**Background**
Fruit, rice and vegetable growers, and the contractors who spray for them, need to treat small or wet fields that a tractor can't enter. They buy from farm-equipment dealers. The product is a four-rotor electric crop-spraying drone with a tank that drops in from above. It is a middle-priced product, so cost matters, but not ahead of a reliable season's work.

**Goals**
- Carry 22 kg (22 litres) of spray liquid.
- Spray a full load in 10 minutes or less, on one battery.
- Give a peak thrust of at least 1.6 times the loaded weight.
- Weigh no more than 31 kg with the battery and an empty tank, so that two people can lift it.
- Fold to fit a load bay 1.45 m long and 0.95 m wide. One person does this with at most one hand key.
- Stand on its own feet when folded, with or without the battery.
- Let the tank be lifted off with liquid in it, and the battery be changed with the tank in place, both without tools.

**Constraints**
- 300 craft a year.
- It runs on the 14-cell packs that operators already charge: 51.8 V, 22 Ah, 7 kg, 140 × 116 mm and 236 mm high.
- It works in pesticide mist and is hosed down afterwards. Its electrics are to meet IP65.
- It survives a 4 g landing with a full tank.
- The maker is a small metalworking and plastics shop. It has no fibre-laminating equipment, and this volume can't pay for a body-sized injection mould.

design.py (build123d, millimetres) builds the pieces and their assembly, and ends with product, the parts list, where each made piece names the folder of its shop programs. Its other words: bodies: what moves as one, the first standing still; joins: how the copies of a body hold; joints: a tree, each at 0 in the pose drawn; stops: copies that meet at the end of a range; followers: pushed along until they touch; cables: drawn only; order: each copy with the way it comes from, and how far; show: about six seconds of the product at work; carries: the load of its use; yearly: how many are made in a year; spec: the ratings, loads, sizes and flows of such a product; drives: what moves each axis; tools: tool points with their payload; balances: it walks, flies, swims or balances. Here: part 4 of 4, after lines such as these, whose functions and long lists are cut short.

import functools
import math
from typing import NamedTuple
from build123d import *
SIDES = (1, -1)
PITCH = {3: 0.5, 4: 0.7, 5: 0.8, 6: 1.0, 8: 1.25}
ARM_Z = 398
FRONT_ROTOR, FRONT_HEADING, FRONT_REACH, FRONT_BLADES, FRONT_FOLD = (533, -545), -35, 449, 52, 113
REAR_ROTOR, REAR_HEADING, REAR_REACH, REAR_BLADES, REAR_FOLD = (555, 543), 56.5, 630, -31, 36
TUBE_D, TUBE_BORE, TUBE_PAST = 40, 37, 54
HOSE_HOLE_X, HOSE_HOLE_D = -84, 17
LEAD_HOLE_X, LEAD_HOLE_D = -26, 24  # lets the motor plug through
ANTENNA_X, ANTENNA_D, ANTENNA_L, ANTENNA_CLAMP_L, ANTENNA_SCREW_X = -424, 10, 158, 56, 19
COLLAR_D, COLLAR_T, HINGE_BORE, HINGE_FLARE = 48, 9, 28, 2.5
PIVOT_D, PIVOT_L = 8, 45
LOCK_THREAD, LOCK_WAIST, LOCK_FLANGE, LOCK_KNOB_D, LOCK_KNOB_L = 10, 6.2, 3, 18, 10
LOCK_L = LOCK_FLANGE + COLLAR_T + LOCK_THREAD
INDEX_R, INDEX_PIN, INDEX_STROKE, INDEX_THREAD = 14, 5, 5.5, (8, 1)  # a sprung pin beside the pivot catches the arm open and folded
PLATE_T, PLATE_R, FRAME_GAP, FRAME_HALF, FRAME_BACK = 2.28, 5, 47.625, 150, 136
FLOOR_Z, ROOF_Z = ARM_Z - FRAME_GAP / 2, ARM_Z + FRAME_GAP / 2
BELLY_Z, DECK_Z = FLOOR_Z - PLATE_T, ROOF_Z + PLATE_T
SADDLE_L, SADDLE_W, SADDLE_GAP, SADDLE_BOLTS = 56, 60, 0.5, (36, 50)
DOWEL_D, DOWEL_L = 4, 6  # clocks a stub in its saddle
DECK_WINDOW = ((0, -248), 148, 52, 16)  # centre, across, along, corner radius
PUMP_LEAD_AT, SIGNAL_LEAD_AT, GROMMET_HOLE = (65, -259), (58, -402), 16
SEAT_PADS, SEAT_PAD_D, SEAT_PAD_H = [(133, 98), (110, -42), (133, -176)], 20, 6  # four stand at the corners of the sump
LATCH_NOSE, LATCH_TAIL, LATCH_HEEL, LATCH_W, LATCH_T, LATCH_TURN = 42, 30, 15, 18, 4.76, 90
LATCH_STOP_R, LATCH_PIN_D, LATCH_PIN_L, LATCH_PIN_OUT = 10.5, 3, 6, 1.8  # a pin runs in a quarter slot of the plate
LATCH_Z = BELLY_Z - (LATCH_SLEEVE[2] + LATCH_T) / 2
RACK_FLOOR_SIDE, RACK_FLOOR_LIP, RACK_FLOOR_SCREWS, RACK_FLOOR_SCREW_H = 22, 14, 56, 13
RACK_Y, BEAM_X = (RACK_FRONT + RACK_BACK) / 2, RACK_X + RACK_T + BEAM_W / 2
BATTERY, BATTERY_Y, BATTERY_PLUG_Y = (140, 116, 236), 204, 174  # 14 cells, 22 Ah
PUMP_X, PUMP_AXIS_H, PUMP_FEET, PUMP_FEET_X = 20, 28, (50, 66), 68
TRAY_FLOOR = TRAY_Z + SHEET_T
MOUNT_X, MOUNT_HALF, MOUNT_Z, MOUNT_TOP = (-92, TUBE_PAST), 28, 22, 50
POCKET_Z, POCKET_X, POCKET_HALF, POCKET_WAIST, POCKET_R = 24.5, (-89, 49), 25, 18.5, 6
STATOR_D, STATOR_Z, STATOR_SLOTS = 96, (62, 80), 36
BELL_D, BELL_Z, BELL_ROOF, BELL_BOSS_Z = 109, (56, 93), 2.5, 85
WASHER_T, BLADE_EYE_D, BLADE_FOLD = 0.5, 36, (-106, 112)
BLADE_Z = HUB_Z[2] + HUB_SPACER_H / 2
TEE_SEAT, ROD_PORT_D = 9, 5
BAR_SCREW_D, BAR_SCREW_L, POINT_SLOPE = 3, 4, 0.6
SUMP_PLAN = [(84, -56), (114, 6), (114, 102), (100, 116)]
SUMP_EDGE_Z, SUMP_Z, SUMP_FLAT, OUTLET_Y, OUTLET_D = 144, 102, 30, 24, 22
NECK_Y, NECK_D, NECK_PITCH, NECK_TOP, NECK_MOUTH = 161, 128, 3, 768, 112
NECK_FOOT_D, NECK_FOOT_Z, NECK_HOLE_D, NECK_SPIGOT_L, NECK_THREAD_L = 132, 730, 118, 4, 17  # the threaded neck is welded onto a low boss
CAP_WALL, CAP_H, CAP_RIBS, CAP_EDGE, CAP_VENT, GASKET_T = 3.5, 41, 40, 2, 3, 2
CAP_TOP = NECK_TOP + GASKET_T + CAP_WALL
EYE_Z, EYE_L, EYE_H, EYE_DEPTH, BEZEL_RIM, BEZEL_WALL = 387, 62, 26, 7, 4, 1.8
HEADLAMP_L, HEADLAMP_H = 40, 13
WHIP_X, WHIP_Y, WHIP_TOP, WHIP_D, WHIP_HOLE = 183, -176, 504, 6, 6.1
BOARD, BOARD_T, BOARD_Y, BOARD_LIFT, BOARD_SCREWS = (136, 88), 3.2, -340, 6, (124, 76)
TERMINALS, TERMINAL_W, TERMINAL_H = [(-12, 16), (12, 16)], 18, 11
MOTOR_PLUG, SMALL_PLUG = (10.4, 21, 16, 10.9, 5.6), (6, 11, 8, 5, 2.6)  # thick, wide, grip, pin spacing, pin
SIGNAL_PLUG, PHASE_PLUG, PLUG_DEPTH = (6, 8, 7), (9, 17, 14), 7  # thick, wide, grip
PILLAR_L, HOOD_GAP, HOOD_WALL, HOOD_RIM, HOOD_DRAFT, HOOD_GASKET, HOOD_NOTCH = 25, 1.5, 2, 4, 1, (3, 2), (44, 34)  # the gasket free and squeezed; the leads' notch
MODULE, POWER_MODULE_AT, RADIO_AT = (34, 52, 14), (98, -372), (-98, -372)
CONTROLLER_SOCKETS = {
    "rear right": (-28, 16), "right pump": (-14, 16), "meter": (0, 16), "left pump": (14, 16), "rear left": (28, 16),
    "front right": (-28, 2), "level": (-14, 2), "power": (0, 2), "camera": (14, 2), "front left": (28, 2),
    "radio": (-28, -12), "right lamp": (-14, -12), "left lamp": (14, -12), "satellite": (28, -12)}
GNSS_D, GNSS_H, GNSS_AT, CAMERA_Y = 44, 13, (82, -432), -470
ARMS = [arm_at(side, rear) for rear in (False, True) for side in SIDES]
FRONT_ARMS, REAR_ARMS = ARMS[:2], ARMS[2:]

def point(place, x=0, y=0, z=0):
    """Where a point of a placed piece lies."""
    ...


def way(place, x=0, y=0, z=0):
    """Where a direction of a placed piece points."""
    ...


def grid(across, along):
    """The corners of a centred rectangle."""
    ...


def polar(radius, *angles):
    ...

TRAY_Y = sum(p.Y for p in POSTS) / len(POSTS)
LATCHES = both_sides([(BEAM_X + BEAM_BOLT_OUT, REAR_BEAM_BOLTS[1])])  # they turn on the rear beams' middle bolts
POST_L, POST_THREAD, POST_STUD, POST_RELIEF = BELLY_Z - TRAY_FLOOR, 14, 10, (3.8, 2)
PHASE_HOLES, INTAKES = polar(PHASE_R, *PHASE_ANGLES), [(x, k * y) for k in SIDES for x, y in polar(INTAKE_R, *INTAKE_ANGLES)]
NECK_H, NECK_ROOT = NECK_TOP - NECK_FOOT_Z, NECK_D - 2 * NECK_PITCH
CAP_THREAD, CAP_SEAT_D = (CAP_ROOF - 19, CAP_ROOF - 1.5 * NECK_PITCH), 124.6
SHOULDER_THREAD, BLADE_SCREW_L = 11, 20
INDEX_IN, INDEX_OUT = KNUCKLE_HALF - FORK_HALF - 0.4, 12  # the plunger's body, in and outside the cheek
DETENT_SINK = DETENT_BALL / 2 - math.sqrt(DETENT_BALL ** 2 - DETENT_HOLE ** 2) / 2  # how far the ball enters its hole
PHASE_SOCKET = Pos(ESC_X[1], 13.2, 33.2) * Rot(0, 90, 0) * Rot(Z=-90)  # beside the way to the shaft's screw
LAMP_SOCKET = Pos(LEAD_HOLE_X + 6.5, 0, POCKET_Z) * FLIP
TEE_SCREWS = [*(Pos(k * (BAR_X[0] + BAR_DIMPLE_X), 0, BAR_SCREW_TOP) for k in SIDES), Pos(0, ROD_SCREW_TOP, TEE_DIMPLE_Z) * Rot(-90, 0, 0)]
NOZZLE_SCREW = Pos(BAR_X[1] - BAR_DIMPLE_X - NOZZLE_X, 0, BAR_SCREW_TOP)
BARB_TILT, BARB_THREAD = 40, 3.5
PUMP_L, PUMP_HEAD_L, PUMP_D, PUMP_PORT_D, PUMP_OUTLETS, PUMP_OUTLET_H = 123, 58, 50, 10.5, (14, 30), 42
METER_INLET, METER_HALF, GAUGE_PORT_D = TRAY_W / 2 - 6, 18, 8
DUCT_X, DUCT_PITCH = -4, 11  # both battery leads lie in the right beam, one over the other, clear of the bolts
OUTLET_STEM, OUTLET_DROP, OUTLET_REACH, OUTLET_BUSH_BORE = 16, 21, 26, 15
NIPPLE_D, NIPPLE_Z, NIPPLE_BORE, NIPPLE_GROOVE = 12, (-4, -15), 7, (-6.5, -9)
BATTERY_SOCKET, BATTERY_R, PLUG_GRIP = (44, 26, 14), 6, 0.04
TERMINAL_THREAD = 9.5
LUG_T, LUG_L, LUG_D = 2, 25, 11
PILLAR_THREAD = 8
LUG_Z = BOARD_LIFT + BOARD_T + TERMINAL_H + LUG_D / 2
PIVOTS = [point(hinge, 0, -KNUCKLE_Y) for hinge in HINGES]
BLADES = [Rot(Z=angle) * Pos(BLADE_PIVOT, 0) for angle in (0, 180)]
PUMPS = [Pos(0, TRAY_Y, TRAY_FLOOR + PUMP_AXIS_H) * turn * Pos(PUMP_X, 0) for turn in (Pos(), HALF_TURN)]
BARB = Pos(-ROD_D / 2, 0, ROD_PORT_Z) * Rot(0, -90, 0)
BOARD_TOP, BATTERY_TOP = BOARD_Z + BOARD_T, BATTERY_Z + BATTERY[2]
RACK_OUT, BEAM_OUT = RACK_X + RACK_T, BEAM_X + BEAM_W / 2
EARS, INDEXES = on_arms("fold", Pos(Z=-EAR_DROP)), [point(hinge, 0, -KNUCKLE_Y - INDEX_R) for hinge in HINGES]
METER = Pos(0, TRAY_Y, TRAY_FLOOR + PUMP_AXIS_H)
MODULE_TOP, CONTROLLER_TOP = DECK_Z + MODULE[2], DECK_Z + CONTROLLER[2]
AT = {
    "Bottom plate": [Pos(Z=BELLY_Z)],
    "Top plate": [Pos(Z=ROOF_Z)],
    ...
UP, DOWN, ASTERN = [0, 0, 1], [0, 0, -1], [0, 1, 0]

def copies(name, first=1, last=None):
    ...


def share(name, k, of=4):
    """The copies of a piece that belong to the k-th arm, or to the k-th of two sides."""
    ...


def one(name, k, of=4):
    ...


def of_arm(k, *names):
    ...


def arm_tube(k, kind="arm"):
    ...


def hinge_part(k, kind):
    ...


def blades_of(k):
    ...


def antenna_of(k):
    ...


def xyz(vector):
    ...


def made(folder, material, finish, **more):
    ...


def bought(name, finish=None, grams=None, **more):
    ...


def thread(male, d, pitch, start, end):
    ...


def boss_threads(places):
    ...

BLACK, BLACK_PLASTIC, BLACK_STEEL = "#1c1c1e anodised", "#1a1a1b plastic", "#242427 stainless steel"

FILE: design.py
ALUMINIUM, PROFILE, SHEET, NYLON = "aluminium 6061-T6", "aluminium 6063-T6", "aluminium 5052-H32", "PA6-GF30"
PLATE, ARM_TUBE = "aluminium 7075-T6", ALUMINIUM
MOTOR, PUMP = "frameless outrunner motor 9618, 110 rpm/V, 14S, 4800 W peak, potted windings", "brushless motor 48 V 60 W with diaphragm pump head, 5 L/min, 0.35 MPa, two push-fit outlets, IP65"
NOZZLE = "nozzle body with O-ring socket, quarter-turn cap and flat-fan tip 110-01"
LOCK, PLUNGER = "captive thumb screw M8 x 22 with hexagon socket, serrated face and press-in retainer", "index plunger M8 x 1 with 5 mm pin, spring and rest position"
DETENT, COUPLING = "press-in ball plunger 6 x 7 with spring, 8 N", "latching quick coupling with a shut-off valve in each half, strainer, for 12 x 8 hose"

pieces = {
    "Bottom plate": made("bottom_plate", PLATE, BLACK),
    "Top plate": made("top_plate", PLATE, BLACK),

    "Front stub": made("front_stub", ARM_TUBE, BLACK),
    "Rear stub": made("rear_stub", ARM_TUBE, BLACK),
    "Front arm": made("front_arm", ARM_TUBE, BLACK),
    "Rear arm": made("rear_arm", ARM_TUBE, BLACK),
    "Front beam": made("front_beam", PROFILE, BLACK),
    "Rear beam": made("rear_beam", PROFILE, BLACK),
    "Beam sleeve": made("beam_sleeve", ALUMINIUM, "aluminium"),
    "Tank latch": made("tank_latch", "aluminium 7075-T6", BLACK),
    "Lower saddle": made("lower_saddle", ALUMINIUM, BLACK, threads=[thread(False, 5, 0.8, (x, y, FRAME_GAP / 2), (x, y, SADDLE_GAP)) for x, y in grid(*SADDLE_BOLTS)]),
    "Upper saddle": made("upper_saddle", ALUMINIUM, BLACK),
    "Rack side": made("rack_side", SHEET, BLACK),
    "Rack floor": made("rack_floor", SHEET, BLACK),
    "Pump tray": made("pump_tray", SHEET, BLACK),
    "Canopy bracket": made("canopy_bracket", SHEET, BLACK),
    "Tray post": made("tray_post", ALUMINIUM, BLACK, threads=[thread(True, 5, 0.8, (0, 0, POST_L + POST_RELIEF[1]), (0, 0, POST_L + POST_STUD))]),
    "Leg socket": made("leg_socket", ALUMINIUM, BLACK),
    "Skid": made("skid", ALUMINIUM, BLACK),
    "Skid pad": made("skid_pad", "foam", "black rubber"),
    "Hinge fork": made("hinge_fork", "aluminium 7075-T6", BLACK),
    "Hinge tongue": made("hinge_tongue", "aluminium 7075-T6", BLACK),
    "Right hinge fork": made("right_hinge_fork", "aluminium 7075-T6", BLACK),
    "Right hinge tongue": made("right_hinge_tongue", "aluminium 7075-T6", BLACK),
    "Antenna strap": made("antenna_strap", ALUMINIUM, BLACK),
    "Antenna saddle": made("antenna_saddle", ALUMINIUM, BLACK),
    "Motor mount": made("motor_mount", ALUMINIUM, BLACK),
    "Motor clamp": made("motor_clamp", ALUMINIUM, BLACK),
    "Controller cover": made("controller_cover", NYLON, BLACK_PLASTIC),
    "Cover seal": made("cover_seal", "foam", "black rubber"),
    "Motor base": made("motor_base", ALUMINIUM, BLACK),
    "Bearing spacer": made("bearing_spacer", ALUMINIUM, "aluminium"),
    "Inner spacer": made("inner_spacer", "stainless steel 303", "stainless steel"),
    "Motor bell": made("motor_bell", ALUMINIUM, BLACK),
    "Motor shaft": made("motor_shaft", "stainless steel 303", "stainless steel"),
    "Hub spacer": made("hub_spacer", ALUMINIUM, BLACK),
    "Hub plate": made("hub_plate", "aluminium 7075-T6", BLACK),
    "Blade CW": made("blade_cw", NYLON, "#262627 plastic"),
    "Blade CCW": made("blade_ccw", NYLON, "#262627 plastic"),
    "Blade bush": made("blade_bush", "stainless steel 303", "stainless steel"),
    "Rod root": made("rod_root", NYLON, BLACK_PLASTIC),
    "Drop rod": made("drop_rod", ALUMINIUM, BLACK),
    "Spray tube": made("spray_tube", ALUMINIUM, BLACK),
    "Tank": made("tank", "HDPE", "#e9e9e9 plastic"),
    "Filler neck": made("filler_neck", "HDPE", "#e9e9e9 plastic", threads=[thread(True, NECK_D, NECK_PITCH, (0, 0, NECK_H - 5), (0, 0, NECK_H - NECK_THREAD_L))]),
    "Tank cap": made("tank_cap", "PP", "#e9e9e9 plastic", threads=[thread(False, NECK_D, NECK_PITCH, *((0, 0, z) for z in CAP_THREAD))]),
    "Cap gasket": made("cap_gasket", "foam", "black rubber"),
    "Canopy": made("canopy", "ASA", "#c4121a plastic"),
    "Lamp bezel": made("lamp_bezel", "ASA", "#7c0c12 plastic"),
    "Distribution board": made("distribution_board", "FR4", "green"),
    "Board cover": made("board_cover", NYLON, BLACK_PLASTIC),
    "Board gasket": made("board_gasket", "foam", "black rubber"),
    "Stator": bought(MOTOR, "copper", 370),
    "Magnet ring": bought(MOTOR, "steel", 175),
    "Bearing outer ring": bought("BEARING 6001"),
    "Bearing inner ring": bought("BEARING 6001"),
    "Circlip": bought("retaining ring DIN 472 28 x 1.2", "stainless steel", 1.8, material="stainless spring steel 301", flexible=True),
    "Speed controller": bought("potted field-oriented speed controller 14S 80 A, 120 A peak, with current limit, IP67", BLACK_PLASTIC, 105),
    "Position lamp": bought("LED position lamp 12 V 2 W for 40 mm tube, IP65", "#cfd2d4 plastic", 22),
    "Pump": bought(PUMP, BLACK_PLASTIC, 300),
    "Pump rotor": bought(PUMP, "steel", 90),
    "Flow meter": bought("turbine flow meter 5 V with push-fit outlets, IP65", "#8a2a2a plastic", 45),
    "Level sensor": bought("hydrostatic level sensor 5 V, 0 to 10 kPa, push-fit, IP67", BLACK_PLASTIC, 8),
    "Spray tee": bought("boom tee with O-ring sockets and diaphragm anti-drip valve", BLACK_PLASTIC, 24, material="PA6", threads=boss_threads(TEE_SCREWS)),
    "Nozzle body": bought(NOZZLE, BLACK_PLASTIC, 9, material="PA6", threads=boss_threads([NOZZLE_SCREW])),
    "Nozzle cap": bought(NOZZLE, "#27357f plastic", 10),
    "Hose barb": bought("swivel barb M5 with sealing coat and clip for 6 x 4 hose", BLACK_PLASTIC, 2, threads=[thread(True, ROD_PORT_D, PITCH[ROD_PORT_D], (0, 0, 0), (0, 0, -BARB_THREAD))]),
    "Rod plug": bought("flanged plug for a 7.9 mm bore", "black rubber", 0.7, material="rubber EPDM"),
    "Outlet bush": bought("tank bush 22 for a 16 mm stem", "black rubber", 3, material="rubber EPDM"),
    "Outlet valve": bought(COUPLING, BLACK_PLASTIC, 5),
    "Outlet elbow": bought(COUPLING, BLACK_PLASTIC, 10),
    **{name: bought(size, "black rubber", grams, material="rubber EPDM") for name, size, grams in (
        ("Grommet", "cable grommet 16 x 13", 1), ("Antenna grommet", "cable grommet 6 x 3", 0.2), ("Tray grommet", "cable grommet 16 x 12.5", 1), ("Tube grommet", "cable grommet 17 x 15", 0.5),
        ("Phase grommet", "cable grommet 9 x 6.5", 0.4), ("Beam plug", "tube end plug 47.6 x 25.4", 5), ("Duct plug", "tube end plug 47.6 x 25.4 with two cable grommets 10", 5),
        ("Lead liner", "cable bush 24 x 11", 0.8), ("Plug boot", "rubber boot for a 44 x 26 battery plug, 14 long", 5), ("Lead seal", "split cable grommet 44 x 32 for two 10 mm leads, IP65", 6), ("Vent valve", "two-way breather valve for a 3 mm hole, open at rest", 0.1),
        ("Sump trim", "edge trim for 2.3 mm sheet, 750 long", 10), ("Deck trim", "edge trim for 2.3 mm sheet, 370 long", 5), ("Belly trim", "edge trim for 2.3 mm sheet, 390 long", 5),
        ("Bay trim", "edge trim for 2.3 mm sheet, 365 long", 5))},
    "Hinge liner": bought("flared nylon cable bush 28 x 45", BLACK_PLASTIC, 5, material="PA6"),
    "Stub bush": bought("nylon end bush for 40 x 37 tube", BLACK_PLASTIC, 1.5, material="PA6"),
    "Latch sleeve": bought("spacer 8 x 4.3 x 5", "stainless steel", 1.4, material="stainless steel 304"),
    "Latch washer": bought("large washer ISO 7093 M4", "stainless steel", 0.8),
    "Stop pin": bought(f"ISO2338 {LATCH_PIN_D}x{LATCH_PIN_L}", "stainless steel"),
    "Detent sleeve": bought(DETENT, "stainless steel", 0.7),
    "Detent ball": bought(DETENT, "stainless steel", 0.5),
    "Rack sleeve": bought("aluminium spacer 8 x 4.3 x 25", BLACK, 2.4, material=ALUMINIUM),
    **{name: bought(f"FOOT {SEAT_PAD_D}x{SEAT_PAD_H}") for name in ("Seat pad", "Battery pad")},
    "Battery strap": bought("webbing strap 15 mm with cam buckle", BLACK_PLASTIC, 22, material="webbing", flexible=True),
    "Battery": bought("lithium polymer pack 14S 51.8 V 22 Ah 25C with protection board, 400 A fuse and thermistor", "#222224 plastic", 7000),
    "Battery plug": bought("latching anti-spark battery plug 200 A, 400 A peak", BLACK_PLASTIC, 60),
    "Motor socket": bought("two-pole board socket 60 A, 120 A peak, with panel gasket, IP67", BLACK_PLASTIC, 14),
    "Motor plug": bought("latching two-pole plug 60 A, 120 A peak, with cable grip, IP67", BLACK_PLASTIC, 10),
    "Small socket": bought("two-pole board socket 15 A with panel gasket, IP67", BLACK_PLASTIC, 3),
    "Small plug": bought("latching two-pole plug 15 A, IP67", BLACK_PLASTIC, 1.5),
    "Phase plug": bought("latching three-pole plug 70 A, 120 A peak, IP67", BLACK_PLASTIC, 8),
    **{name: bought("latching signal plug, IP67", BLACK_PLASTIC, 0.8) for name in ("Signal plug", "Lamp plug")},
    "Antenna plug": bought("keyed coaxial plug, IP67", BLACK_PLASTIC, 1.5),
    "Terminal": bought("solder terminal M6 400 A", "brass", 30, material="brass C360", threads=[thread(False, 6, 1, (0, 0, TERMINAL_H), (0, 0, TERMINAL_H - TERMINAL_THREAD))]),
    "Board pillar": bought(f"hexagon pillar M3 x {PILLAR_L}", "aluminium", 1.4, material=ALUMINIUM,
                           threads=[thread(False, 3, PITCH[3], (0, 0, z), (0, 0, z + k * PILLAR_THREAD)) for z, k in ((0, 1), (PILLAR_L, -1))]),
    "Cable lug": bought("tube lug 25 mm2 M6", "copper", 12),
    "Motor fuse": bought("slow board fuse 100 A, 75 V DC, for soldering", "white plastic", 4),
    "Board spacer": bought("nylon spacer 6 x 3.2 x 6", "white plastic", 0.2),
    "Flight controller": bought("flight controller 5 V with inertial sensors and barometer, IP65", "#3b4046 plastic", 90),
    "Power module": bought("power module 14S to 12 V and 5 V, 5 A, with fuse, potted", "#2c3036 plastic", 40),
    "Radio": bought("radio receiver and video link 12 V, IP65", "#2c3036 plastic", 40),
    "Satellite receiver": bought("satellite receiver with compass 5 V, IP67", BLACK_PLASTIC, 35),
    "Camera": bought("pilot camera 12 V 2 W, IP65", BLACK_PLASTIC, 35),
    "Headlamp": bought("LED headlamp 12 V 3 W, IP65", "#c9b4b4 plastic", 10),
    "Rod antenna": bought("rod antenna 2.4 GHz with M5 stud, IP65", BLACK_PLASTIC, 16, threads=[thread(True, 5, 0.8, (0, 0, 0), (0, 0, -5))]),
    "Whip antenna": bought("elbow whip antenna 900 MHz, IP65", BLACK_PLASTIC, 8),
    "Lock screw": bought(LOCK, BLACK_STEEL, 22, threads=[thread(True, 8, PITCH[8], (0, 0, LOCK_THREAD - LOCK_L), (0, 0, -LOCK_L))]),
    "Lock retainer": bought(LOCK, BLACK_STEEL, 6),
    "Lock insert": bought("flanged press-in nut M8", BLACK_STEEL, 4.5, material="stainless steel 304", threads=[thread(False, 8, PITCH[8], (0, 0, LOCK_FLANGE / 2), (0, 0, 0.2 - COLLAR_T))]),
    "Index plunger": bought(PLUNGER, BLACK_STEEL, 6, threads=[thread(True, *INDEX_THREAD, (0, 0, 0), (0, 0, -INDEX_IN))]),
    "Index pin": bought(PLUNGER, BLACK_PLASTIC, 7),
    **{name: bought(f"shoulder screw ISO 7379 8 x {length} M6", BLACK_STEEL, grams, threads=[thread(True, 6, 1, (0, 0, -length), (0, 0, -length - SHOULDER_THREAD))])
       for name, length, grams in (("Pivot screw", PIVOT_L, 25), ("Blade screw", BLADE_SCREW_L, 15))},
    "Shaft washer": bought("large washer ISO 7093 M5", "stainless steel", 1.5),
    "Blade washer": bought("PTFE thrust washer 22 x 8.4 x 0.5", BLACK_PLASTIC, 0.4, material="PTFE"),
    **{name: bought(f"cone-point set screw ISO 4027 M3 x {BAR_SCREW_L}", BLACK_STEEL, 0.12, threads=[thread(True, BAR_SCREW_D, PITCH[BAR_SCREW_D], (0, 0, 0), (0, 0, 1 - BAR_SCREW_L))])
       for name in ("Rod screw", "Bar screw")},
    "Clinch nut": bought("CLINCH M4"),
    "Dowel": bought(f"ISO2338 {DOWEL_D}x{DOWEL_L}", "stainless steel"),
    **{name: bought("ISO7380 M3x8", "stainless steel") for name in ("Antenna screw", "Pillar screw")},
    **{name: bought(size, BLACK_STEEL) for size, names in {
        "ISO10642 M4x35": ["Closing screw"], "ISO7380 M5x40": ["Saddle bolt"], "ISO4762 M4x60": ["Frame bolt"], "ISO7380 M4x35": ["Rack bolt", "Leg screw"], "ISO7380 M4x10": ["Socket screw"],
        "ISO7380 M5x12": ["Tray screw", "Bracket bolt"], "ISO7380 M4x6": ["Stub screw", "Arm screw"], "ISO7380 M4x12": ["Floor screw", "Pump screw"], "ISO7380 M3x20": ["Cover screw"],
        "ISO7380 M5x10": ["Saddle screw", "Shaft screw"], "ISO7380 M4x8": ["Canopy screw"], "ISO7380 M6x10": ["Terminal screw"], "ISO4026 M5x6": ["Leg set screw"],
        "ISO4762 M4x12": ["Clamp screw", "Base screw", "Root screw"], "ISO4762 M4x40": ["Hub screw"], "ISO4017 M4x70": ["Latch bolt"], "ISO7380 M3x16": ["Board screw"],
        "DIN137 M6": ["Terminal washer"],
        "ISO10511 M4": ["Frame nut", "Latch nut", "Rack nut", "Floor nut", "Pump nut"], "ISO7040 M5": ["Bracket nut"],
        "ISO7040 M6": ["Pivot nut", "Blade nut"]}.items() for name in names},
}

bodies, joints, joins, drives, stops, followers = {"frame": ["Bottom plate-1"]}, [], [], [], [], []
LOCK_OUT = 360 * (LOCK_THREAD + 0.25) / PITCH[8]  # free of the fork after eight turns, and still in its retainer
PARKED = {f"{arm.name} rotor": 90 for arm in ARMS}  # blades along the arms, for folding
for k, arm in enumerate(ARMS):
    name, fork, tongue = arm.name, hinge_part(k, "fork"), hinge_part(k, "tongue")
    bodies[f"{name} lock"] = of_arm(k, "Lock screw")
    bodies[f"{name} index"] = of_arm(k, "Index pin")
    bodies[f"{name} arm"] = [arm_tube(k), tongue, share("Hinge liner", k)[1], *antenna_of(k), *of_arm(
        k, "Lock retainer", "Arm screw", "Motor mount", "Motor clamp", "Clamp screw", "Speed controller", "Controller cover", "Cover seal", "Cover screw", "Motor base", "Base screw", "Stator",
        "Bearing outer ring", "Bearing spacer", "Circlip", "Tube grommet", "Lead liner", "Phase grommet", "Phase plug", "Lamp plug",
        "Position lamp", "Rod root", "Root screw", "Drop rod", "Rod plug", "Rod screw", "Hose barb", "Spray tee", "Spray tube", "Nozzle body", "Nozzle cap", "Bar screw")]
    bodies[f"{name} rotor"] = of_arm(k, "Motor bell", "Magnet ring", "Motor shaft", "Bearing inner ring", "Inner spacer", "Shaft washer", "Shaft screw", "Hub spacer", "Hub plate", "Hub screw",
                                     "Blade washer", "Blade screw", "Blade nut")
    freed = lambda arm: {f"{arm.name} lock": LOCK_OUT, f"{arm.name} index": INDEX_STROKE}
    astern = {} if arm.rear else freed(ARMS[k + 2]) | {f"{ARMS[k + 2].name} fold": REAR_FOLD}  # the rear arm folds first
    joints += [
        {"name": f"{name} index", "type": "slide", "on": "frame", "moves": f"{name} index", "at": xyz(AT["Index"][k].position), "axis": DOWN,
         "range": [0, INDEX_STROKE], "holds_by": of_arm(k, "Index pin", "Index plunger")},
        {"name": f"{name} fold", "type": "hinge", "on": "frame", "moves": f"{name} arm", "at": xyz(PIVOTS[k]), "axis": [0, 0, arm.side],
         "range": [0, REAR_FOLD if arm.rear else FRONT_FOLD], "after": PARKED | astern | freed(arm), "holds_by": [one("Index pin", k), tongue]},
        {"name": f"{name} lock", "type": "screw", "on": f"{name} arm", "moves": f"{name} lock", "at": xyz(EARS[k].position), "axis": xyz(way(EARS[k], 1)),
         "pitch": PITCH[8], "range": [0, LOCK_OUT]},
        {"name": f"{name} rotor", "type": "hinge", "on": f"{name} arm", "moves": f"{name} rotor", "at": xyz(point(arm.rotor, z=BELL_Z[0])), "axis": DOWN if arm.clockwise else UP},
    ]
    stops.append({"joint": f"{name} fold", "at": 0, "between": [tongue, fork]})
    for n, (copy, at) in enumerate(zip(blades_of(k), BLADES)):
        bodies[f"{name} blade {n + 1}"] = [copy, share("Blade bush", k)[n]]
        joins.append([copy, share("Blade bush", k)[n], "overmould"])
        joints.append({"name": f"{name} blade {n + 1}", "type": "hinge", "on": f"{name} rotor", "moves": f"{name} blade {n + 1}", "at": xyz(point(arm.hub * at, z=BLADE_Z)),
                       "axis": DOWN if arm.clockwise else UP, "range": list(BLADE_FOLD), "holds_by": [share("Blade washer", k)[n], copy]})
    drives.append({"joint": f"{name} rotor", "by": of_arm(k, "Stator", "Magnet ring"), "rated": 5.5, "peak": 9, "speed": 4900 * 6})  # 63 A and 104 A in the windings
    joins += [[one(a, k), one(b, k), how] for a, b, how in (
        ("Speed controller", "Motor mount", "glue"), ("Stator", "Motor base", "glue"), ("Magnet ring", "Motor bell", "glue"), ("Motor shaft", "Motor bell", "press"),
        ("Rod plug", "Drop rod", "press"), ("Cover seal", "Controller cover", "glue"), ("Phase plug", "Speed controller", "press"), ("Lamp plug", "Speed controller", "press"),
        ("Circlip", "Motor base", "snap"), ("Lead liner", "Motor mount", "press"))]
    joins += [[fork, arm_tube(k, "stub"), "glue"], [tongue, arm_tube(k), "glue"], [one("Position lamp", k), arm_tube(k), "glue"],
              [one("Motor clamp", k), arm_tube(k), "clamp"], [one("Upper saddle", k), arm_tube(k, "stub"), "clamp"], [one("Dowel", k), one("Lower saddle", k), "press"],
              [one("Tube grommet", k), arm_tube(k), "snap"], [one("Stub bush", k), arm_tube(k, "stub"), "press"], [one("Lock insert", k), fork, "press"], [one("Lock retainer", k), tongue, "press"]]
    joins += [[liner, half, "press"] for liner, half in zip(share("Hinge liner", k), (fork, tongue))]
    joins += [[grommet_, one("Motor base", k), "snap"] for grommet_ in share("Phase grommet", k)]
    joins += [[one("Shaft screw", k), one("Motor shaft", k), "glue"], *([screw, one("Motor bell", k), "glue"] for screw in share("Hub screw", k))]
    joins += [[ring_, one("Motor base", k), "press"] for ring_ in share("Bearing outer ring", k)]
    joins += [[ring_, one("Motor shaft", k), "press"] for ring_ in share("Bearing inner ring", k)]
    if arm.rear:
        joins.append([antenna_of(k)[0], arm_tube(k), "clamp"])
for n, side in enumerate(("left", "right")):
    bodies[f"{side} pump"] = share("Pump rotor", n, 2)
    joints.append({"name": f"{side} pump", "type": "hinge", "on": "frame", "moves": f"{side} pump", "at": xyz(point(PUMPS[n], PUMP_HEAD_L)), "axis": xyz(way(PUMPS[n], 1))})
    drives.append({"joint": f"{side} pump", "by": [f"Pump-{n + 1}", f"Pump rotor-{n + 1}"], "rated": 0.15, "peak": 0.35, "speed": 3000 * 6})
    joins += [[f"Pump-{n + 1}", "Flow meter-1", "press"], [f"Lamp bezel-{n + 1}", "Canopy-1", "glue"], [f"Headlamp-{n + 1}", f"Lamp bezel-{n + 1}", "glue"],
              [f"Whip antenna-{n + 1}", f"Front beam-{n + 1}", "glue"], *([pad, f"Skid-{n + 1}", "press"] for pad in share("Skid pad", n, 2)),
              [f"Antenna grommet-{n + 1}", f"Front beam-{n + 1}", "snap"], *([end, f"Rear beam-{n + 1}", "press"] for end in copies("Duct plug" if n else "Beam plug"))]
    latch, pin, sleeve, ball = (f"{piece}-{n + 1}" for piece in ("Tank latch", "Stop pin", "Detent sleeve", "Detent ball"))
    bodies[f"{side} latch"], bodies[f"{side} detent"] = [latch, pin, sleeve], [ball]
    joints += [{"name": f"{side} latch", "type": "hinge", "on": "frame", "moves": f"{side} latch", "at": xyz((*LATCHES[n], LATCH_Z)), "axis": [0, 0, SIDES[n]],
                "range": [0, LATCH_TURN], "holds_by": [ball, "Bottom plate-1"]},
               {"name": f"{side} detent", "type": "slide", "on": f"{side} latch", "moves": f"{side} detent", "at": xyz(AT["Detent ball"][n].position), "axis": DOWN, "range": [0, DETENT_SINK + 0.2]}]
    followers.append({"joint": f"{side} detent", "between": [ball, "Bottom plate-1"], "toward": -1})
    stops += [{"joint": f"{side} latch", "at": angle, "between": [pin, "Bottom plate-1"]} for angle in (0, LATCH_TURN)]
    joins += [[pin, latch, "press"], [sleeve, latch, "press"]]
CAP_OFF = 360 * (NECK_TOP - CAP_TOP + CAP_H + 2) / NECK_PITCH
bodies["cap"] = ["Tank cap-1", "Cap gasket-1", "Vent valve-1"]
bodies["coupling"] = ["Outlet elbow-1"]
joints.append({"name": "coupling", "type": "slide", "on": "frame", "moves": "coupling", "at": [0, OUTLET_Y, SUMP_Z + NIPPLE_Z[0]], "axis": DOWN, "range": [0, NIPPLE_Z[0] - NIPPLE_Z[1] + 3],
               "comes_out": True, "holds_by": ["Outlet elbow-1", "Outlet valve-1"]})
joints.append({"name": "cap", "type": "screw", "on": "frame", "moves": "cap", "at": [0, NECK_Y, NECK_TOP], "axis": UP, "pitch": NECK_PITCH, "range": [0, CAP_OFF], "comes_out": True})
joins += [
    ["Cap gasket-1", "Tank cap-1", "press"], ["Filler neck-1", "Tank-1", "weld"], ["Outlet bush-1", "Tank-1", "snap"], ["Outlet valve-1", "Outlet bush-1", "press"],
    ["Vent valve-1", "Tank cap-1", "snap"], ["Level sensor-1", "Flow meter-1", "press"], ["Tray grommet-1", "Pump tray-1", "snap"], *([pad, "Rack floor-1", "glue"] for pad in copies("Battery pad")),
    ["Battery strap-1", "Battery-1", "tie"], ["Battery plug-1", "Battery-1", "press"], ["Plug boot-1", "Battery plug-1", "press"], ["Plug boot-1", "Battery-1", "press"], ["Camera-1", "Bottom plate-1", "glue"],
    *([pad, "Top plate-1", "glue"] for pad in copies("Seat pad")), *(["Tank-1", pad, "rests"] for pad in copies("Seat pad")),
    *([f"{name}-1", "Top plate-1", "glue"] for name in ("Flight controller", "Power module", "Radio", "Satellite receiver")),
    *([copy, "Bottom plate-1" if n < 2 else "Top plate-1", "snap"] for n, copy in enumerate(copies("Grommet"))),
    *([a, b, "press"] for first, second in (("Clinch nut", "Canopy bracket"), ("Motor plug", "Motor socket"), ("Small plug", "Small socket")) for a, b in zip(copies(first), copies(second))),
    *([copy, "Distribution board-1", "solder"] for name in ("Motor socket", "Small socket", "Terminal", "Motor fuse") for copy in copies(name)),
    *([trim, f"{plate} plate-1", "snap"] for trim, plate in (("Sump trim-1", "Top"), ("Deck trim-1", "Top"), ("Belly trim-1", "Bottom"), ("Bay trim-1", "Bottom"), ("Bay trim-2", "Top"))),
    ["Board gasket-1", "Top plate-1", "glue"], *([copy, "Radio-1", "press"] for copy in copies("Antenna plug")),
    *([copy, f"{name}-1", "press"] for copy, name in zip(copies("Signal plug"), ["Flight controller"] * len(CONTROLLER_SOCKETS) + ["Power module", "Radio"])),
]


def put(names, direction=None, travel=40, **more):
    names = [names] if isinstance(names, str) else names
    return {"put": names, **({"from": xyz(direction), "travel": travel} if direction is not None else {}), **more}


def group(name, *steps):
    return {"group": name, "steps": list(steps)}


def driven(name, travel, chosen=None):
    """Screws or nuts, each along its own axis; those that come from one side go in one step."""
    ways = {}
    for copy in chosen or copies(name):
        ways.setdefault(tuple(xyz(way(AT[name][int(copy.rpartition("-")[2]) - 1], z=1))), []).append(copy)
    return [put(names, direction, travel) for direction, names in ways.items()]


def hinge_steps(k):
    out, liners = way(ARMS[k].fold, 1), share("Hinge liner", k)
    return [group(f"{ARMS[k].name} fork", put(hinge_part(k, "fork")), put(liners[0], out, 50), put(one("Lock insert", k), -out, 50)),
            group(f"{ARMS[k].name} tongue", put(hinge_part(k, "tongue")), put(liners[1], -out, 50), put(of_arm(k, "Lock retainer", "Lock screw"), out, 70))]


def stub_steps(k):
    out = way(ARMS[k].fold, 1)
    return group(f"{ARMS[k].name} stub", put(one("Lower saddle", k)), put(one("Dowel", k), DOWN, 10), put(arm_tube(k, "stub"), UP), put(one("Upper saddle", k), UP),
                 put(share("Closing screw", k), UP, 45), put(f"@{ARMS[k].name} fork", out, 50), *driven("Stub screw", 15, share("Stub screw", k)), put(one("Stub bush", k), -out, 15))


def arm_steps(k):
    """Builds one arm on the bench, with its motor and its spray bar."""
    name, out, mine = ARMS[k].name, way(ARMS[k].rotor, 1), lambda piece: share(piece, k)
    screws = lambda piece, travel: driven(piece, travel, mine(piece))
    outer, inner, pipes, nozzles, caps = (mine(piece) for piece in ("Bearing outer ring", "Bearing inner ring", "Spray tube", "Nozzle body", "Nozzle cap"))
    antenna = antenna_of(k)
    return [
        group(f"{name} stator", put(mine("Motor base")), put([outer[1], inner[1]], DOWN, 45), put(mine("Bearing spacer") + mine("Inner spacer"), DOWN),
              put([outer[0], inner[0]], DOWN, 20), put(mine("Circlip"), DOWN, 10), put(mine("Phase grommet"), DOWN, 15), put(mine("Stator"), UP)),
        group(f"{name} bell", put(mine("Motor bell")), put(mine("Motor shaft"), UP, 50), put(mine("Magnet ring"), DOWN)),
        group(f"{name} drive", put(mine("Motor mount")), put(mine("Lead liner"), DOWN, 30), put(mine("Speed controller"), UP), put(mine("Lamp plug"), DOWN, 40),
              put(mine("Phase plug"), path=[xyz(out * 10), [0, 0, 30]]), put(mine("Controller cover"), UP, 25), *screws("Cover screw", 25), put(mine("Cover seal"), out, 10),
              put(f"@{name} stator", UP, 20), *screws("Base screw", 50), put(f"@{name} bell", UP, 50), put(mine("Shaft washer"), DOWN, 60), *screws("Shaft screw", 70)),
        group(f"{name} bar", put(mine("Spray tee")),
              *(step for n, side in enumerate(SIDES) for step in (put(pipes[n], (side, 0, 0), 30), put([nozzles[n], caps[n]], (side, 0, 0), 30))),
              put(mine("Drop rod"), UP, 25), put(mine("Rod plug"), UP, 15), *screws("Hose barb", 10), *screws("Bar screw", 10)),
        group(f"{name} arm", put(arm_tube(k)), put(mine("Tube grommet"), DOWN, 15), put(f"@{name} tongue", -out, 50), *screws("Arm screw", 15), put(mine("Position lamp"), out, 25),
              put(f"@{name} drive", UP), put(mine("Motor clamp"), DOWN), *screws("Clamp screw", 20), put(mine("Rod root"), DOWN, 20), *screws("Root screw", 20), put(f"@{name} bar", DOWN, 30),
              *screws("Rod screw", 10),
              *([put(antenna[1], DOWN, 30), put(antenna[0], UP, 30), put(antenna[2:-1], UP, 15), put(antenna[-1], DOWN, 15)] if antenna else [])),
        put(f"@{name} arm", out, 30), *screws("Pivot screw", 65), *screws("Pivot nut", 20), put(of_arm(k, "Index plunger", "Index pin"), DOWN, 25),
    ]


def propeller_steps(k):
    name, (lower, upper), washers, spacers = ARMS[k].name, share("Hub plate", k), share("Blade washer", k), share("Hub spacer", k)
    return [
        *(group(copy, put(copy), put(bush, UP, 15)) for copy, bush in zip(blades_of(k), share("Blade bush", k))),
        group(f"{name} propeller", put(lower), put([spacers[1], *washers[:2]], UP, 20), *(put(f"@{copy}", UP) for copy in blades_of(k)), put(washers[2:], UP, 20), put(upper, UP, 20),
              put(share("Blade screw", k), UP), put(share("Blade nut", k), DOWN, 20)),
        put(spacers[0], UP, 20), put(f"@{name} propeller", UP), put(share("Hub screw", k), UP, 50),
    ]


LEFT, RIGHT = [1, 0, 0], [-1, 0, 0]
order = [
    *(group(f"bracket {n}", put(f"Canopy bracket-{n}"), *driven("Clinch nut", 10, [f"Clinch nut-{n}"])) for n in range(1, 5)),
    *(step for k in range(4) for step in hinge_steps(k)),
    *(stub_steps(k) for k in range(4)),
    group("board", put("Distribution board-1"), put(copies("Motor socket") + copies("Small socket") + copies("Terminal") + copies("Motor fuse"), UP, 15)),
    group("deck", put("Top plate-1"), put(copies("Grommet", 3), DOWN, 15), put(["Sump trim-1", "Deck trim-1", "Bay trim-2"], UP, 15),
          put([*copies("Seat pad"), *copies("Board spacer"), "Board gasket-1"], UP, 15), put("@board", UP, 20), *driven("Board screw", 25), *driven("Board pillar", 15)),
    put("Bottom plate-1"),
    put([*copies("Grommet", 1, 2), "Belly trim-1", "Bay trim-1"], DOWN, 15),
    put([*copies("Front beam"), *copies("Rear beam"), *copies("Leg socket"), "Camera-1"], UP, 60),
    put(copies("Beam sleeve"), UP, 55), *driven("Beam plug", 15), *driven("Duct plug", 15), put("Antenna grommet-1", RIGHT, 10), put("Antenna grommet-2", LEFT, 10),
    *(put(f"@bracket {n}", UP, 30) for n in (3, 4)), *driven("Bracket bolt", 20), *driven("Bracket nut", 15),
    *(put(f"@{arm.name} stub", UP, 60) for arm in ARMS),
    *driven("Saddle screw", 20), put(copies("Tray post"), DOWN, 20),
    put("@deck", UP, 30),
    *(put(f"@bracket {n}", UP, 30) for n in (1, 2)),
    *driven("Saddle bolt", 50),
    *driven("Frame bolt", 70), *driven("Latch bolt", 80), *driven("Frame nut", 15),
    put(copies("Rack side"), ASTERN, 240), *driven("Rack bolt", 45), *driven("Rack sleeve", 35), *driven("Rack nut", 15), *driven("Socket screw", 20),
    group("rack floor", put("Rack floor-1"), put(copies("Battery pad"), UP, 25)), put("@rack floor", DOWN), *driven("Floor screw", 20), *driven("Floor nut", 15),
    group("pumps", put("Flow meter-1"), *driven("Level sensor", 15), put(["Pump-1", "Pump rotor-1"], LEFT, 20), put(["Pump-2", "Pump rotor-2"], RIGHT, 20)),
    group("tray", put("Pump tray-1"), put("Tray grommet-1", ASTERN, 10), put("@pumps", UP, 60), *driven("Pump screw", 15), *driven("Pump nut", 50)),
    put("@tray", DOWN, 90), *driven("Tray screw", 20),
    *(step for n in (1, 2) for step in (group(f"skid {n}", put(f"Skid-{n}"), put(share("Skid pad", n - 1, 2), along=f"Skid-{n}")), put(f"@skid {n}", DOWN, 60))),
    *(put(f"Leg screw-{n + 1}", path=[[0, -45, 0], [side * 80, 0, 0]]) for n, side in enumerate(SIDES)), put(copies("Leg screw", 3), ASTERN, 45), *driven("Leg set screw", 12),
    *(step for k in range(4) for step in arm_steps(k)),
    put("Whip antenna-1", LEFT, 15), put("Whip antenna-2", RIGHT, 15),
    put(["Flight controller-1", "Power module-1", "Radio-1", "Satellite receiver-1", *copies("Cable lug")], UP, 40), put("Lead seal-1", ASTERN, 15),
    *driven("Terminal washer", 20), *driven("Terminal screw", 20), put("Board cover-1", UP, 50), *driven("Pillar screw", 15),
    put([copy for name in ("Motor plug", "Small plug", "Signal plug", "Antenna plug") for copy in copies(name)], UP, 15),
    group("canopy", put("Canopy-1"), *driven("Lamp bezel", 15), *driven("Headlamp", 15)),
    put("@canopy", UP, 220), *driven("Canopy screw", 15),
    group("tank", put("Tank-1"), put("Filler neck-1", UP, 15), put("Outlet bush-1", DOWN, 15), put(["Outlet valve-1", "Outlet elbow-1"], DOWN, 15)),
    put("@tank", UP, 480), *driven("Latch sleeve", 25),
    *(put(f"Tank latch-{n + 1}", DOWN, 25, turn={"at": xyz((*at, LATCH_Z)), "axis": UP, "angle": side * LATCH_TURN}) for n, (side, at) in enumerate(zip(SIDES, LATCHES))),
    *driven("Latch washer", 20), *driven("Latch nut", 20), put(copies("Stop pin"), DOWN, 10), *(put([f"Detent sleeve-{n}", f"Detent ball-{n}"], DOWN, 10) for n in (1, 2)),
    put("Battery-1", path=[[0, 0, RACK_FLOOR_SIDE], [0, 160, 0]]), put("Battery strap-1", in_place="tied"), group("plug", put("Battery plug-1"), put("Plug boot-1", DOWN, 25)), put("@plug", UP, 20),
    group("cap", put("Tank cap-1"), put("Cap gasket-1", DOWN, 45), put("Vent valve-1", UP, 10)), put("@cap", UP, 45),
    *(step for k in range(4) for step in propeller_steps(k)),
]


def cable(d, finish, *corners):
    """A cable along corners (points on the frame, or (body, point)), rounded to a little over three diameters."""
    marks = [(c[0], Vector(c[1])) if isinstance(c, tuple) and isinstance(c[0], str) else ("frame", Vector(c)) for c in corners]
    ways = [(b[1] - a[1]).normalized() for a, b in zip(marks, marks[1:])]
    through = [(*marks[0], ways[0])]
    for (body, at), before, after in zip(marks[1:], ways, ways[1:]):
        reach = 3.2 * d * math.tan(math.radians(before.get_angle(after)) / 2)
        through += [(body, at - before * reach, before), (body, at + after * reach, after)] if reach > 1 else [(body, at, after)]
    through.append((*marks[-1], ways[-1]))
    return {"d": d, "finish": finish, "through": [[body, xyz(at), xyz(direction)] for body, at, direction in through]}


LANES = {"power": (-5, 1), "hose": (6, -5), "signal": (6, 6), "coax": (-1, -9)}  # across and high in the tubes
LEAD, CLEAR_HOSE = "black rubber", "#e4e4e0 plastic"
LOOP_Z, HARNESS_Y, HARNESS_Z = 464, -260, 516
LOW_Z, HIGH_Z = FLOOR_Z + 6, ROOF_Z - 9  # where small leads pass under and over the heavy ones
HOSE_LOOP = 35  # how far a front hose bows astern under the frame, as slack for its fold


def lane(k, kind, x):
    """A point in an arm's lane, x from the fold."""
    y, z = LANES[kind]
    return point(ARMS[k].fold, x, y * ARMS[k].side, z)


def lane_at(k, kind, x):
    """Where that lane, run on into the frame, lies x from the craft's middle."""
    start, out = lane(k, kind, 0), way(ARMS[k].fold, 1)
    return start + out * ((x - start.X) / out.X)


def along_arm(k, kind, *ends):
    """Through the stub and the fold, and on to points given from the rotor's axis."""
    arm, body = ARMS[k], f"{ARMS[k].name} arm"
    return [lane(k, kind, -60), (body, lane(k, kind, 60)), *((body, point(arm.rotor, x, y * arm.side, z)) for x, y, z in ends)]


def hop(start, end, z=LOOP_Z, *by):
    """Up from one point, across by way of any others, and down to another."""
    return [start, *((*at[:2], z) for at in (start, *by, end)), end]


def plug_end(name, n, size=SIGNAL_PLUG):
    """Where the lead leaves the n-th plug of that name."""
    return tuple(point(AT[name][n], z=size[2]))


def controller(socket):
    return plug_end("Signal plug", list(CONTROLLER_SOCKETS).index(socket))


def under_deck(side, angle, z):
    """A point below one of the two grommets in the top plate, at a place round its bore."""
    (dx, dy), = polar(4.3, angle)
    return (side * (SIGNAL_LEAD_AT[0] + dx), SIGNAL_LEAD_AT[1] + dy, z)


# Supply rails
#   51.8 V (44 to 58.8 V), 150 A in hover with a full tank, 370 A for seconds: battery with its fuse, its anti-spark plug (the isolator), two 25 mm2 leads, the board's M6 terminals.
#     Plus and minus run side by side all the way, so that their fields cancel at the compass.
#     To each speed controller, 37 A in hover and limited to 90 A: a 100 A fuse on the board, a latching plug and a sleeved pair of 5 mm2 leads. To the winding, 104 A at most: a plug and three 6 mm2 tails.
#     To each pump, 1.2 A (3 A peak), and to the power module, 1.5 A: a fuse on the board, a small plug and a two-core lead.
#   12 V, 3 A, from the power module through the flight controller: headlamps, radio and camera. Each position lamp plugs into its speed controller.
#   5 V, 2 A, from the power module: flight controller, and from it the satellite receiver, the flow meter and the level sensor.
# Signals: the flight controller commands each speed controller and each pump by its own lead; four coaxial leads join the radio to the antennas.
# It warns at the fill mark, and doesn't arm above it. It keeps the craft inside its fence, and lands it and stops the rotors if the link drops. Each unit brings its lead, which ends in a keyed plug on the deck or at the speed controller.
# The motors have no brakes or encoders. There is no wired stop button: the pilot disarms by radio, which cuts all drives.
# The leads' loops over the deck and the hoses' loops under it give the length that a fold draws in; the headlamps' loops let the canopy be lifted to their plugs.
cables = []
for k, arm in enumerate(ARMS):
    side, body, pump = arm.side, f"{arm.name} arm", PUMPS[k % 2]
    on_arm = lambda *corners: [(body, point(arm.rotor, *corner)) for corner in corners]
    start = plug_end("Motor plug", k, MOTOR_PLUG)
    entry = lane_at(k, "power", side * (60 if arm.rear else 69)) + Vector(0, 0, 2 if arm.rear else -9)
    foot = (start[0] if arm.rear else side * 23, HARNESS_Y, entry.Z)
    cables.append(cable(10, LEAD, *hop(start, foot, HARNESS_Z), entry,
                        *along_arm(k, "power", (-200, *LANES["power"]), (-110, -10, -7), (LEAD_HOLE_X - 2.5, -3, -9), (LEAD_HOLE_X - 2.5, -3, POCKET_Z))))
    drop, turn = under_deck(side, 60 if arm.rear else 0, HIGH_Z - 6), lane_at(k, "signal", side * (66 if arm.rear else 71))
    by_pass = [(side * 45, -300, HIGH_Z), (side * 42, -236, HIGH_Z), (side * 42, -205, HIGH_Z)] if arm.rear else [(side * 72, -350, drop[2]), (side * 72, -270, drop[2])]
    cables.append(cable(4, LEAD, *hop(controller(arm.name), drop, LOOP_Z + 4 * arm.rear), *by_pass, turn,
                        *along_arm(k, "signal", (LEAD_HOLE_X - 3, *LANES["signal"]), (LEAD_HOLE_X - 3, LANES["signal"][0], POCKET_Z))))
    for (x, y), pole in zip(PHASE_HOLES, (1, 0, -1)):
        end = point(PHASE_SOCKET, 0, 0, PHASE_PLUG[2]) + Vector(0, 0, 5 * pole)
        cables.append(cable(4.8, LEAD, *on_arm((x, y, STATOR_Z[0] - 4), (x, y, end.Z), (end.X + 10, end.Y, end.Z), tuple(end))))
    x, y, z = point(LAMP_SOCKET, z=SIGNAL_PLUG[2])
    cables.append(cable(2.5, LEAD, *on_arm((x, y, z), (x, y, 4), (TUBE_PAST - 14, y, 4))))
    outlet, rise = point(pump, PUMP_OUTLETS[arm.rear], 0, PUMP_OUTLET_H), lane_at(k, "hose", side * (68 if arm.rear else 44))
    tip, lean = point(BARB * Pos(Z=4) * Rot(0, 90 - BARB_TILT, 0), z=11), way(BARB * Rot(0, 90 - BARB_TILT, 0), z=1)
    cables.append(cable(6, CLEAR_HOSE, outlet, outlet + Vector(0, 0, 24), (rise.X, rise.Y + (0 if arm.rear else HOSE_LOOP), outlet.Z + 34), rise,
                        *along_arm(k, "hose", (-170, *LANES["hose"]), (HOSE_HOLE_X - 18.5, 0, -5), tuple(tip + lean * 50), tuple(tip))))
    if arm.rear:
        drop = under_deck(-1, 270 + 30 * side, LOW_Z)
        cables.append(cable(3, LEAD, *hop(plug_end("Antenna plug", k - 2), drop, LOOP_Z + 10 - 3 * side), (side * 6, -330, LOW_Z), (side * 6, -222, LOW_Z), (side * 58, -212, LOW_Z),
                            lane_at(k, "coax", side * 84), *along_arm(k, "coax", (ANTENNA_X - 40, *LANES["coax"]), (ANTENNA_X, 0, -9), (ANTENNA_X, 0, -TUBE_D / 2))))

for n, (side, name) in enumerate(zip(SIDES, ("left", "right"))):
    x, y = TERMINALS[n]
    duct, lead_y, lead_z, plug_z, lug_z = -BEAM_X - DUCT_X, BATTERY_PLUG_Y - side * DUCT_PITCH / 2, ARM_Z + side * DUCT_PITCH / 2, BATTERY_TOP + 28, DECK_Z + LUG_Z
    cables.append(cable(10, LEAD, (-BATTERY_SOCKET[0] / 2, lead_y, plug_z), (duct, lead_y, plug_z), (duct, lead_y, lead_z), (duct, -24, lead_z), (-42 - 5 * side, -156, lead_z),
                        (-side * DUCT_PITCH / 2, -199, ARM_Z + 2 * side), (-side * DUCT_PITCH / 2, -230, ARM_Z), (x, -268, lug_z), (x, BOARD_Y + y + LUG_L, lug_z)))
    pump_top, (gx, gy) = TRAY_FLOOR + PUMP_AXIS_H + PUMP_D / 2 + 1, (side * PUMP_LEAD_AT[0], PUMP_LEAD_AT[1])
    cables.append(cable(5, LEAD, *hop(plug_end("Small plug", n, SMALL_PLUG), (gx, gy + 2, pump_top), LOOP_Z + 30, (side * 69, -324))))
    for d, socket, angle, dx in ((2.5, f"{name} pump", 120, 2), (3, "level" if n else "meter", 180, -2)):
        ends = [(gx + side * dx, gy - 3.5, z) for z in (LOW_Z + 4, pump_top if dx > 0 else 350)]
        sensor = [(side * 4, TRAY_Y - y, z) for y, z in ((24, 350), (24, METER.position.Z + 8)) if dx < 0] if n else [(0, TRAY_Y - 12, z) for z in (350, METER.position.Z + 16) if dx < 0]
        cables.append(cable(d, LEAD, *hop(controller(socket), under_deck(side, angle, LOW_Z + 4), LOOP_Z + 13 - dx), *ends, *sensor))
    drop = (side * 2, DECK_WINDOW[0][1] - 16, LOW_Z + 6)
    cables.append(cable(2.5, LEAD, *hop(plug_end("Antenna plug", n + 2), drop, LOOP_Z + 2 + 2 * side, (-82, -282)), (drop[0], WHIP_Y - 30, drop[2]), (side * 30, WHIP_Y, LOW_Z), (side * 100, WHIP_Y, LOW_Z + 2), (side * 108, WHIP_Y, ARM_Z), (side * (BEAM_OUT - 4), WHIP_Y, ARM_Z)))
    lamp, end = point(AT["Headlamp"][n], z=3), controller(f"{name} lamp")
    cables.append(cable(2.5, LEAD, lamp + Vector(0, 0, HEADLAMP_H / 2 + 3), (lamp.X, lamp.Y, DECK_Z + 6), (side * 46, -452, DECK_Z + 18), (side * 44, -424, LOOP_Z + 22), (side * 44, -380, LOOP_Z + 40),
                        (end[0], -380, LOOP_Z + 40), (*end[:2], LOOP_Z + 12), end))
elbow_z, sump_front = SUMP_Z - OUTLET_DROP, SUMP_PLAN[0][1] - 20
cables += [
    cable(4, LEAD, *hop(plug_end("Small plug", 2, SMALL_PLUG), (*POWER_MODULE_AT, MODULE_TOP), LOOP_Z + 22)),
    *(cable(3, LEAD, *hop(plug_end("Signal plug", n), controller(socket), z)) for n, socket, z in ((-2, "power", LOOP_Z + 16), (-1, "radio", LOOP_Z - 2))),
    cable(2.5, LEAD, *hop((GNSS_AT[0] - 12, GNSS_AT[1], DECK_Z + GNSS_H), controller("satellite"), LOOP_Z - 5)),
    cable(2.5, LEAD, (0, CAMERA_Y + 14, EYE_Z), (0, -430, EYE_Z), *hop(under_deck(1, 240, EYE_Z), controller("camera"), LOOP_Z - 4)),
    cable(12, CLEAR_HOSE, ("coupling", (0, OUTLET_Y - OUTLET_REACH, elbow_z)), (0, sump_front, elbow_z), (0, sump_front, METER.position.Z), point(METER, 0, METER_INLET)),
]

# The liquid's ways between the hoses: out of the tank, through each pump, and through each spray bar.
flows = [{"of": "water", "bar": 0, "in": [0, NECK_Y, NECK_TOP - 10], "out": [0, OUTLET_Y - OUTLET_REACH + 2, elbow_z], "bore": 6}]
flows += [{"of": "water", "bar": 3.5, "in": xyz(point(METER, 0, METER_INLET - 2)), "out": xyz(point(pump, PUMP_OUTLETS[1], 0, PUMP_OUTLET_H - 2)), "bore": 3} for pump in PUMPS]
flows += [{"of": "water", "bar": 3.5, "in": xyz(point(barb, z=-1)), "out": xyz(point(nozzle, z=-35)), "bore": 2} for barb, nozzle in zip(AT["Hose barb"], AT["Nozzle"][::2])]

LOCKS, PINS = ([f"{arm.name} {joint}" for arm in ARMS] for joint in ("lock", "index"))
product = {
    "name": "Four-rotor crop-spraying drone",
    "yearly": 300,
    "pieces": pieces,
    "bodies": bodies,
    "joins": joins,
    "joints": joints,
    "stops": stops,
    "followers": followers,
    "drives": drives,
    "tools": [{"on": "Tank-1", "at": [0, -12, 385], "payload_kg": 22}],
    "balances": True,
    "cables": cables,
    "order": order,
    "show": [
        {"move": {f"{arm.name} rotor": 1890 for arm in ARMS} | {"left pump": 1440, "right pump": 1440}, "seconds": 3.2, "steady": True},
        {"move": dict.fromkeys(LOCKS, LOCK_OUT) | dict.fromkeys(PINS, INDEX_STROKE), "seconds": 0.6},
        {"move": {f"{arm.name} fold": REAR_FOLD for arm in REAR_ARMS}, "seconds": 0.8},
        {"move": {f"{arm.name} fold": FRONT_FOLD for arm in FRONT_ARMS}, "seconds": 1.4},
        {"move": dict.fromkeys(PINS, 0), "seconds": 0.3},
    ],
    "carries": [{"on": ["Tank-1"], "newtons": 216}],
    # The electrics are sealed unit by unit: potted drives and modules, sealed plugs, and the board under its cover.
    "spec": {"grams": 24400, "volts": 51.8, "ip": 65, "flows": flows,
             "loads": [{"on": one("Motor mount", k), "newtons": 216, "way": UP, "at": xyz(point(arm.rotor, z=MOUNT_TOP))} for k, arm in enumerate(ARMS)]},
}
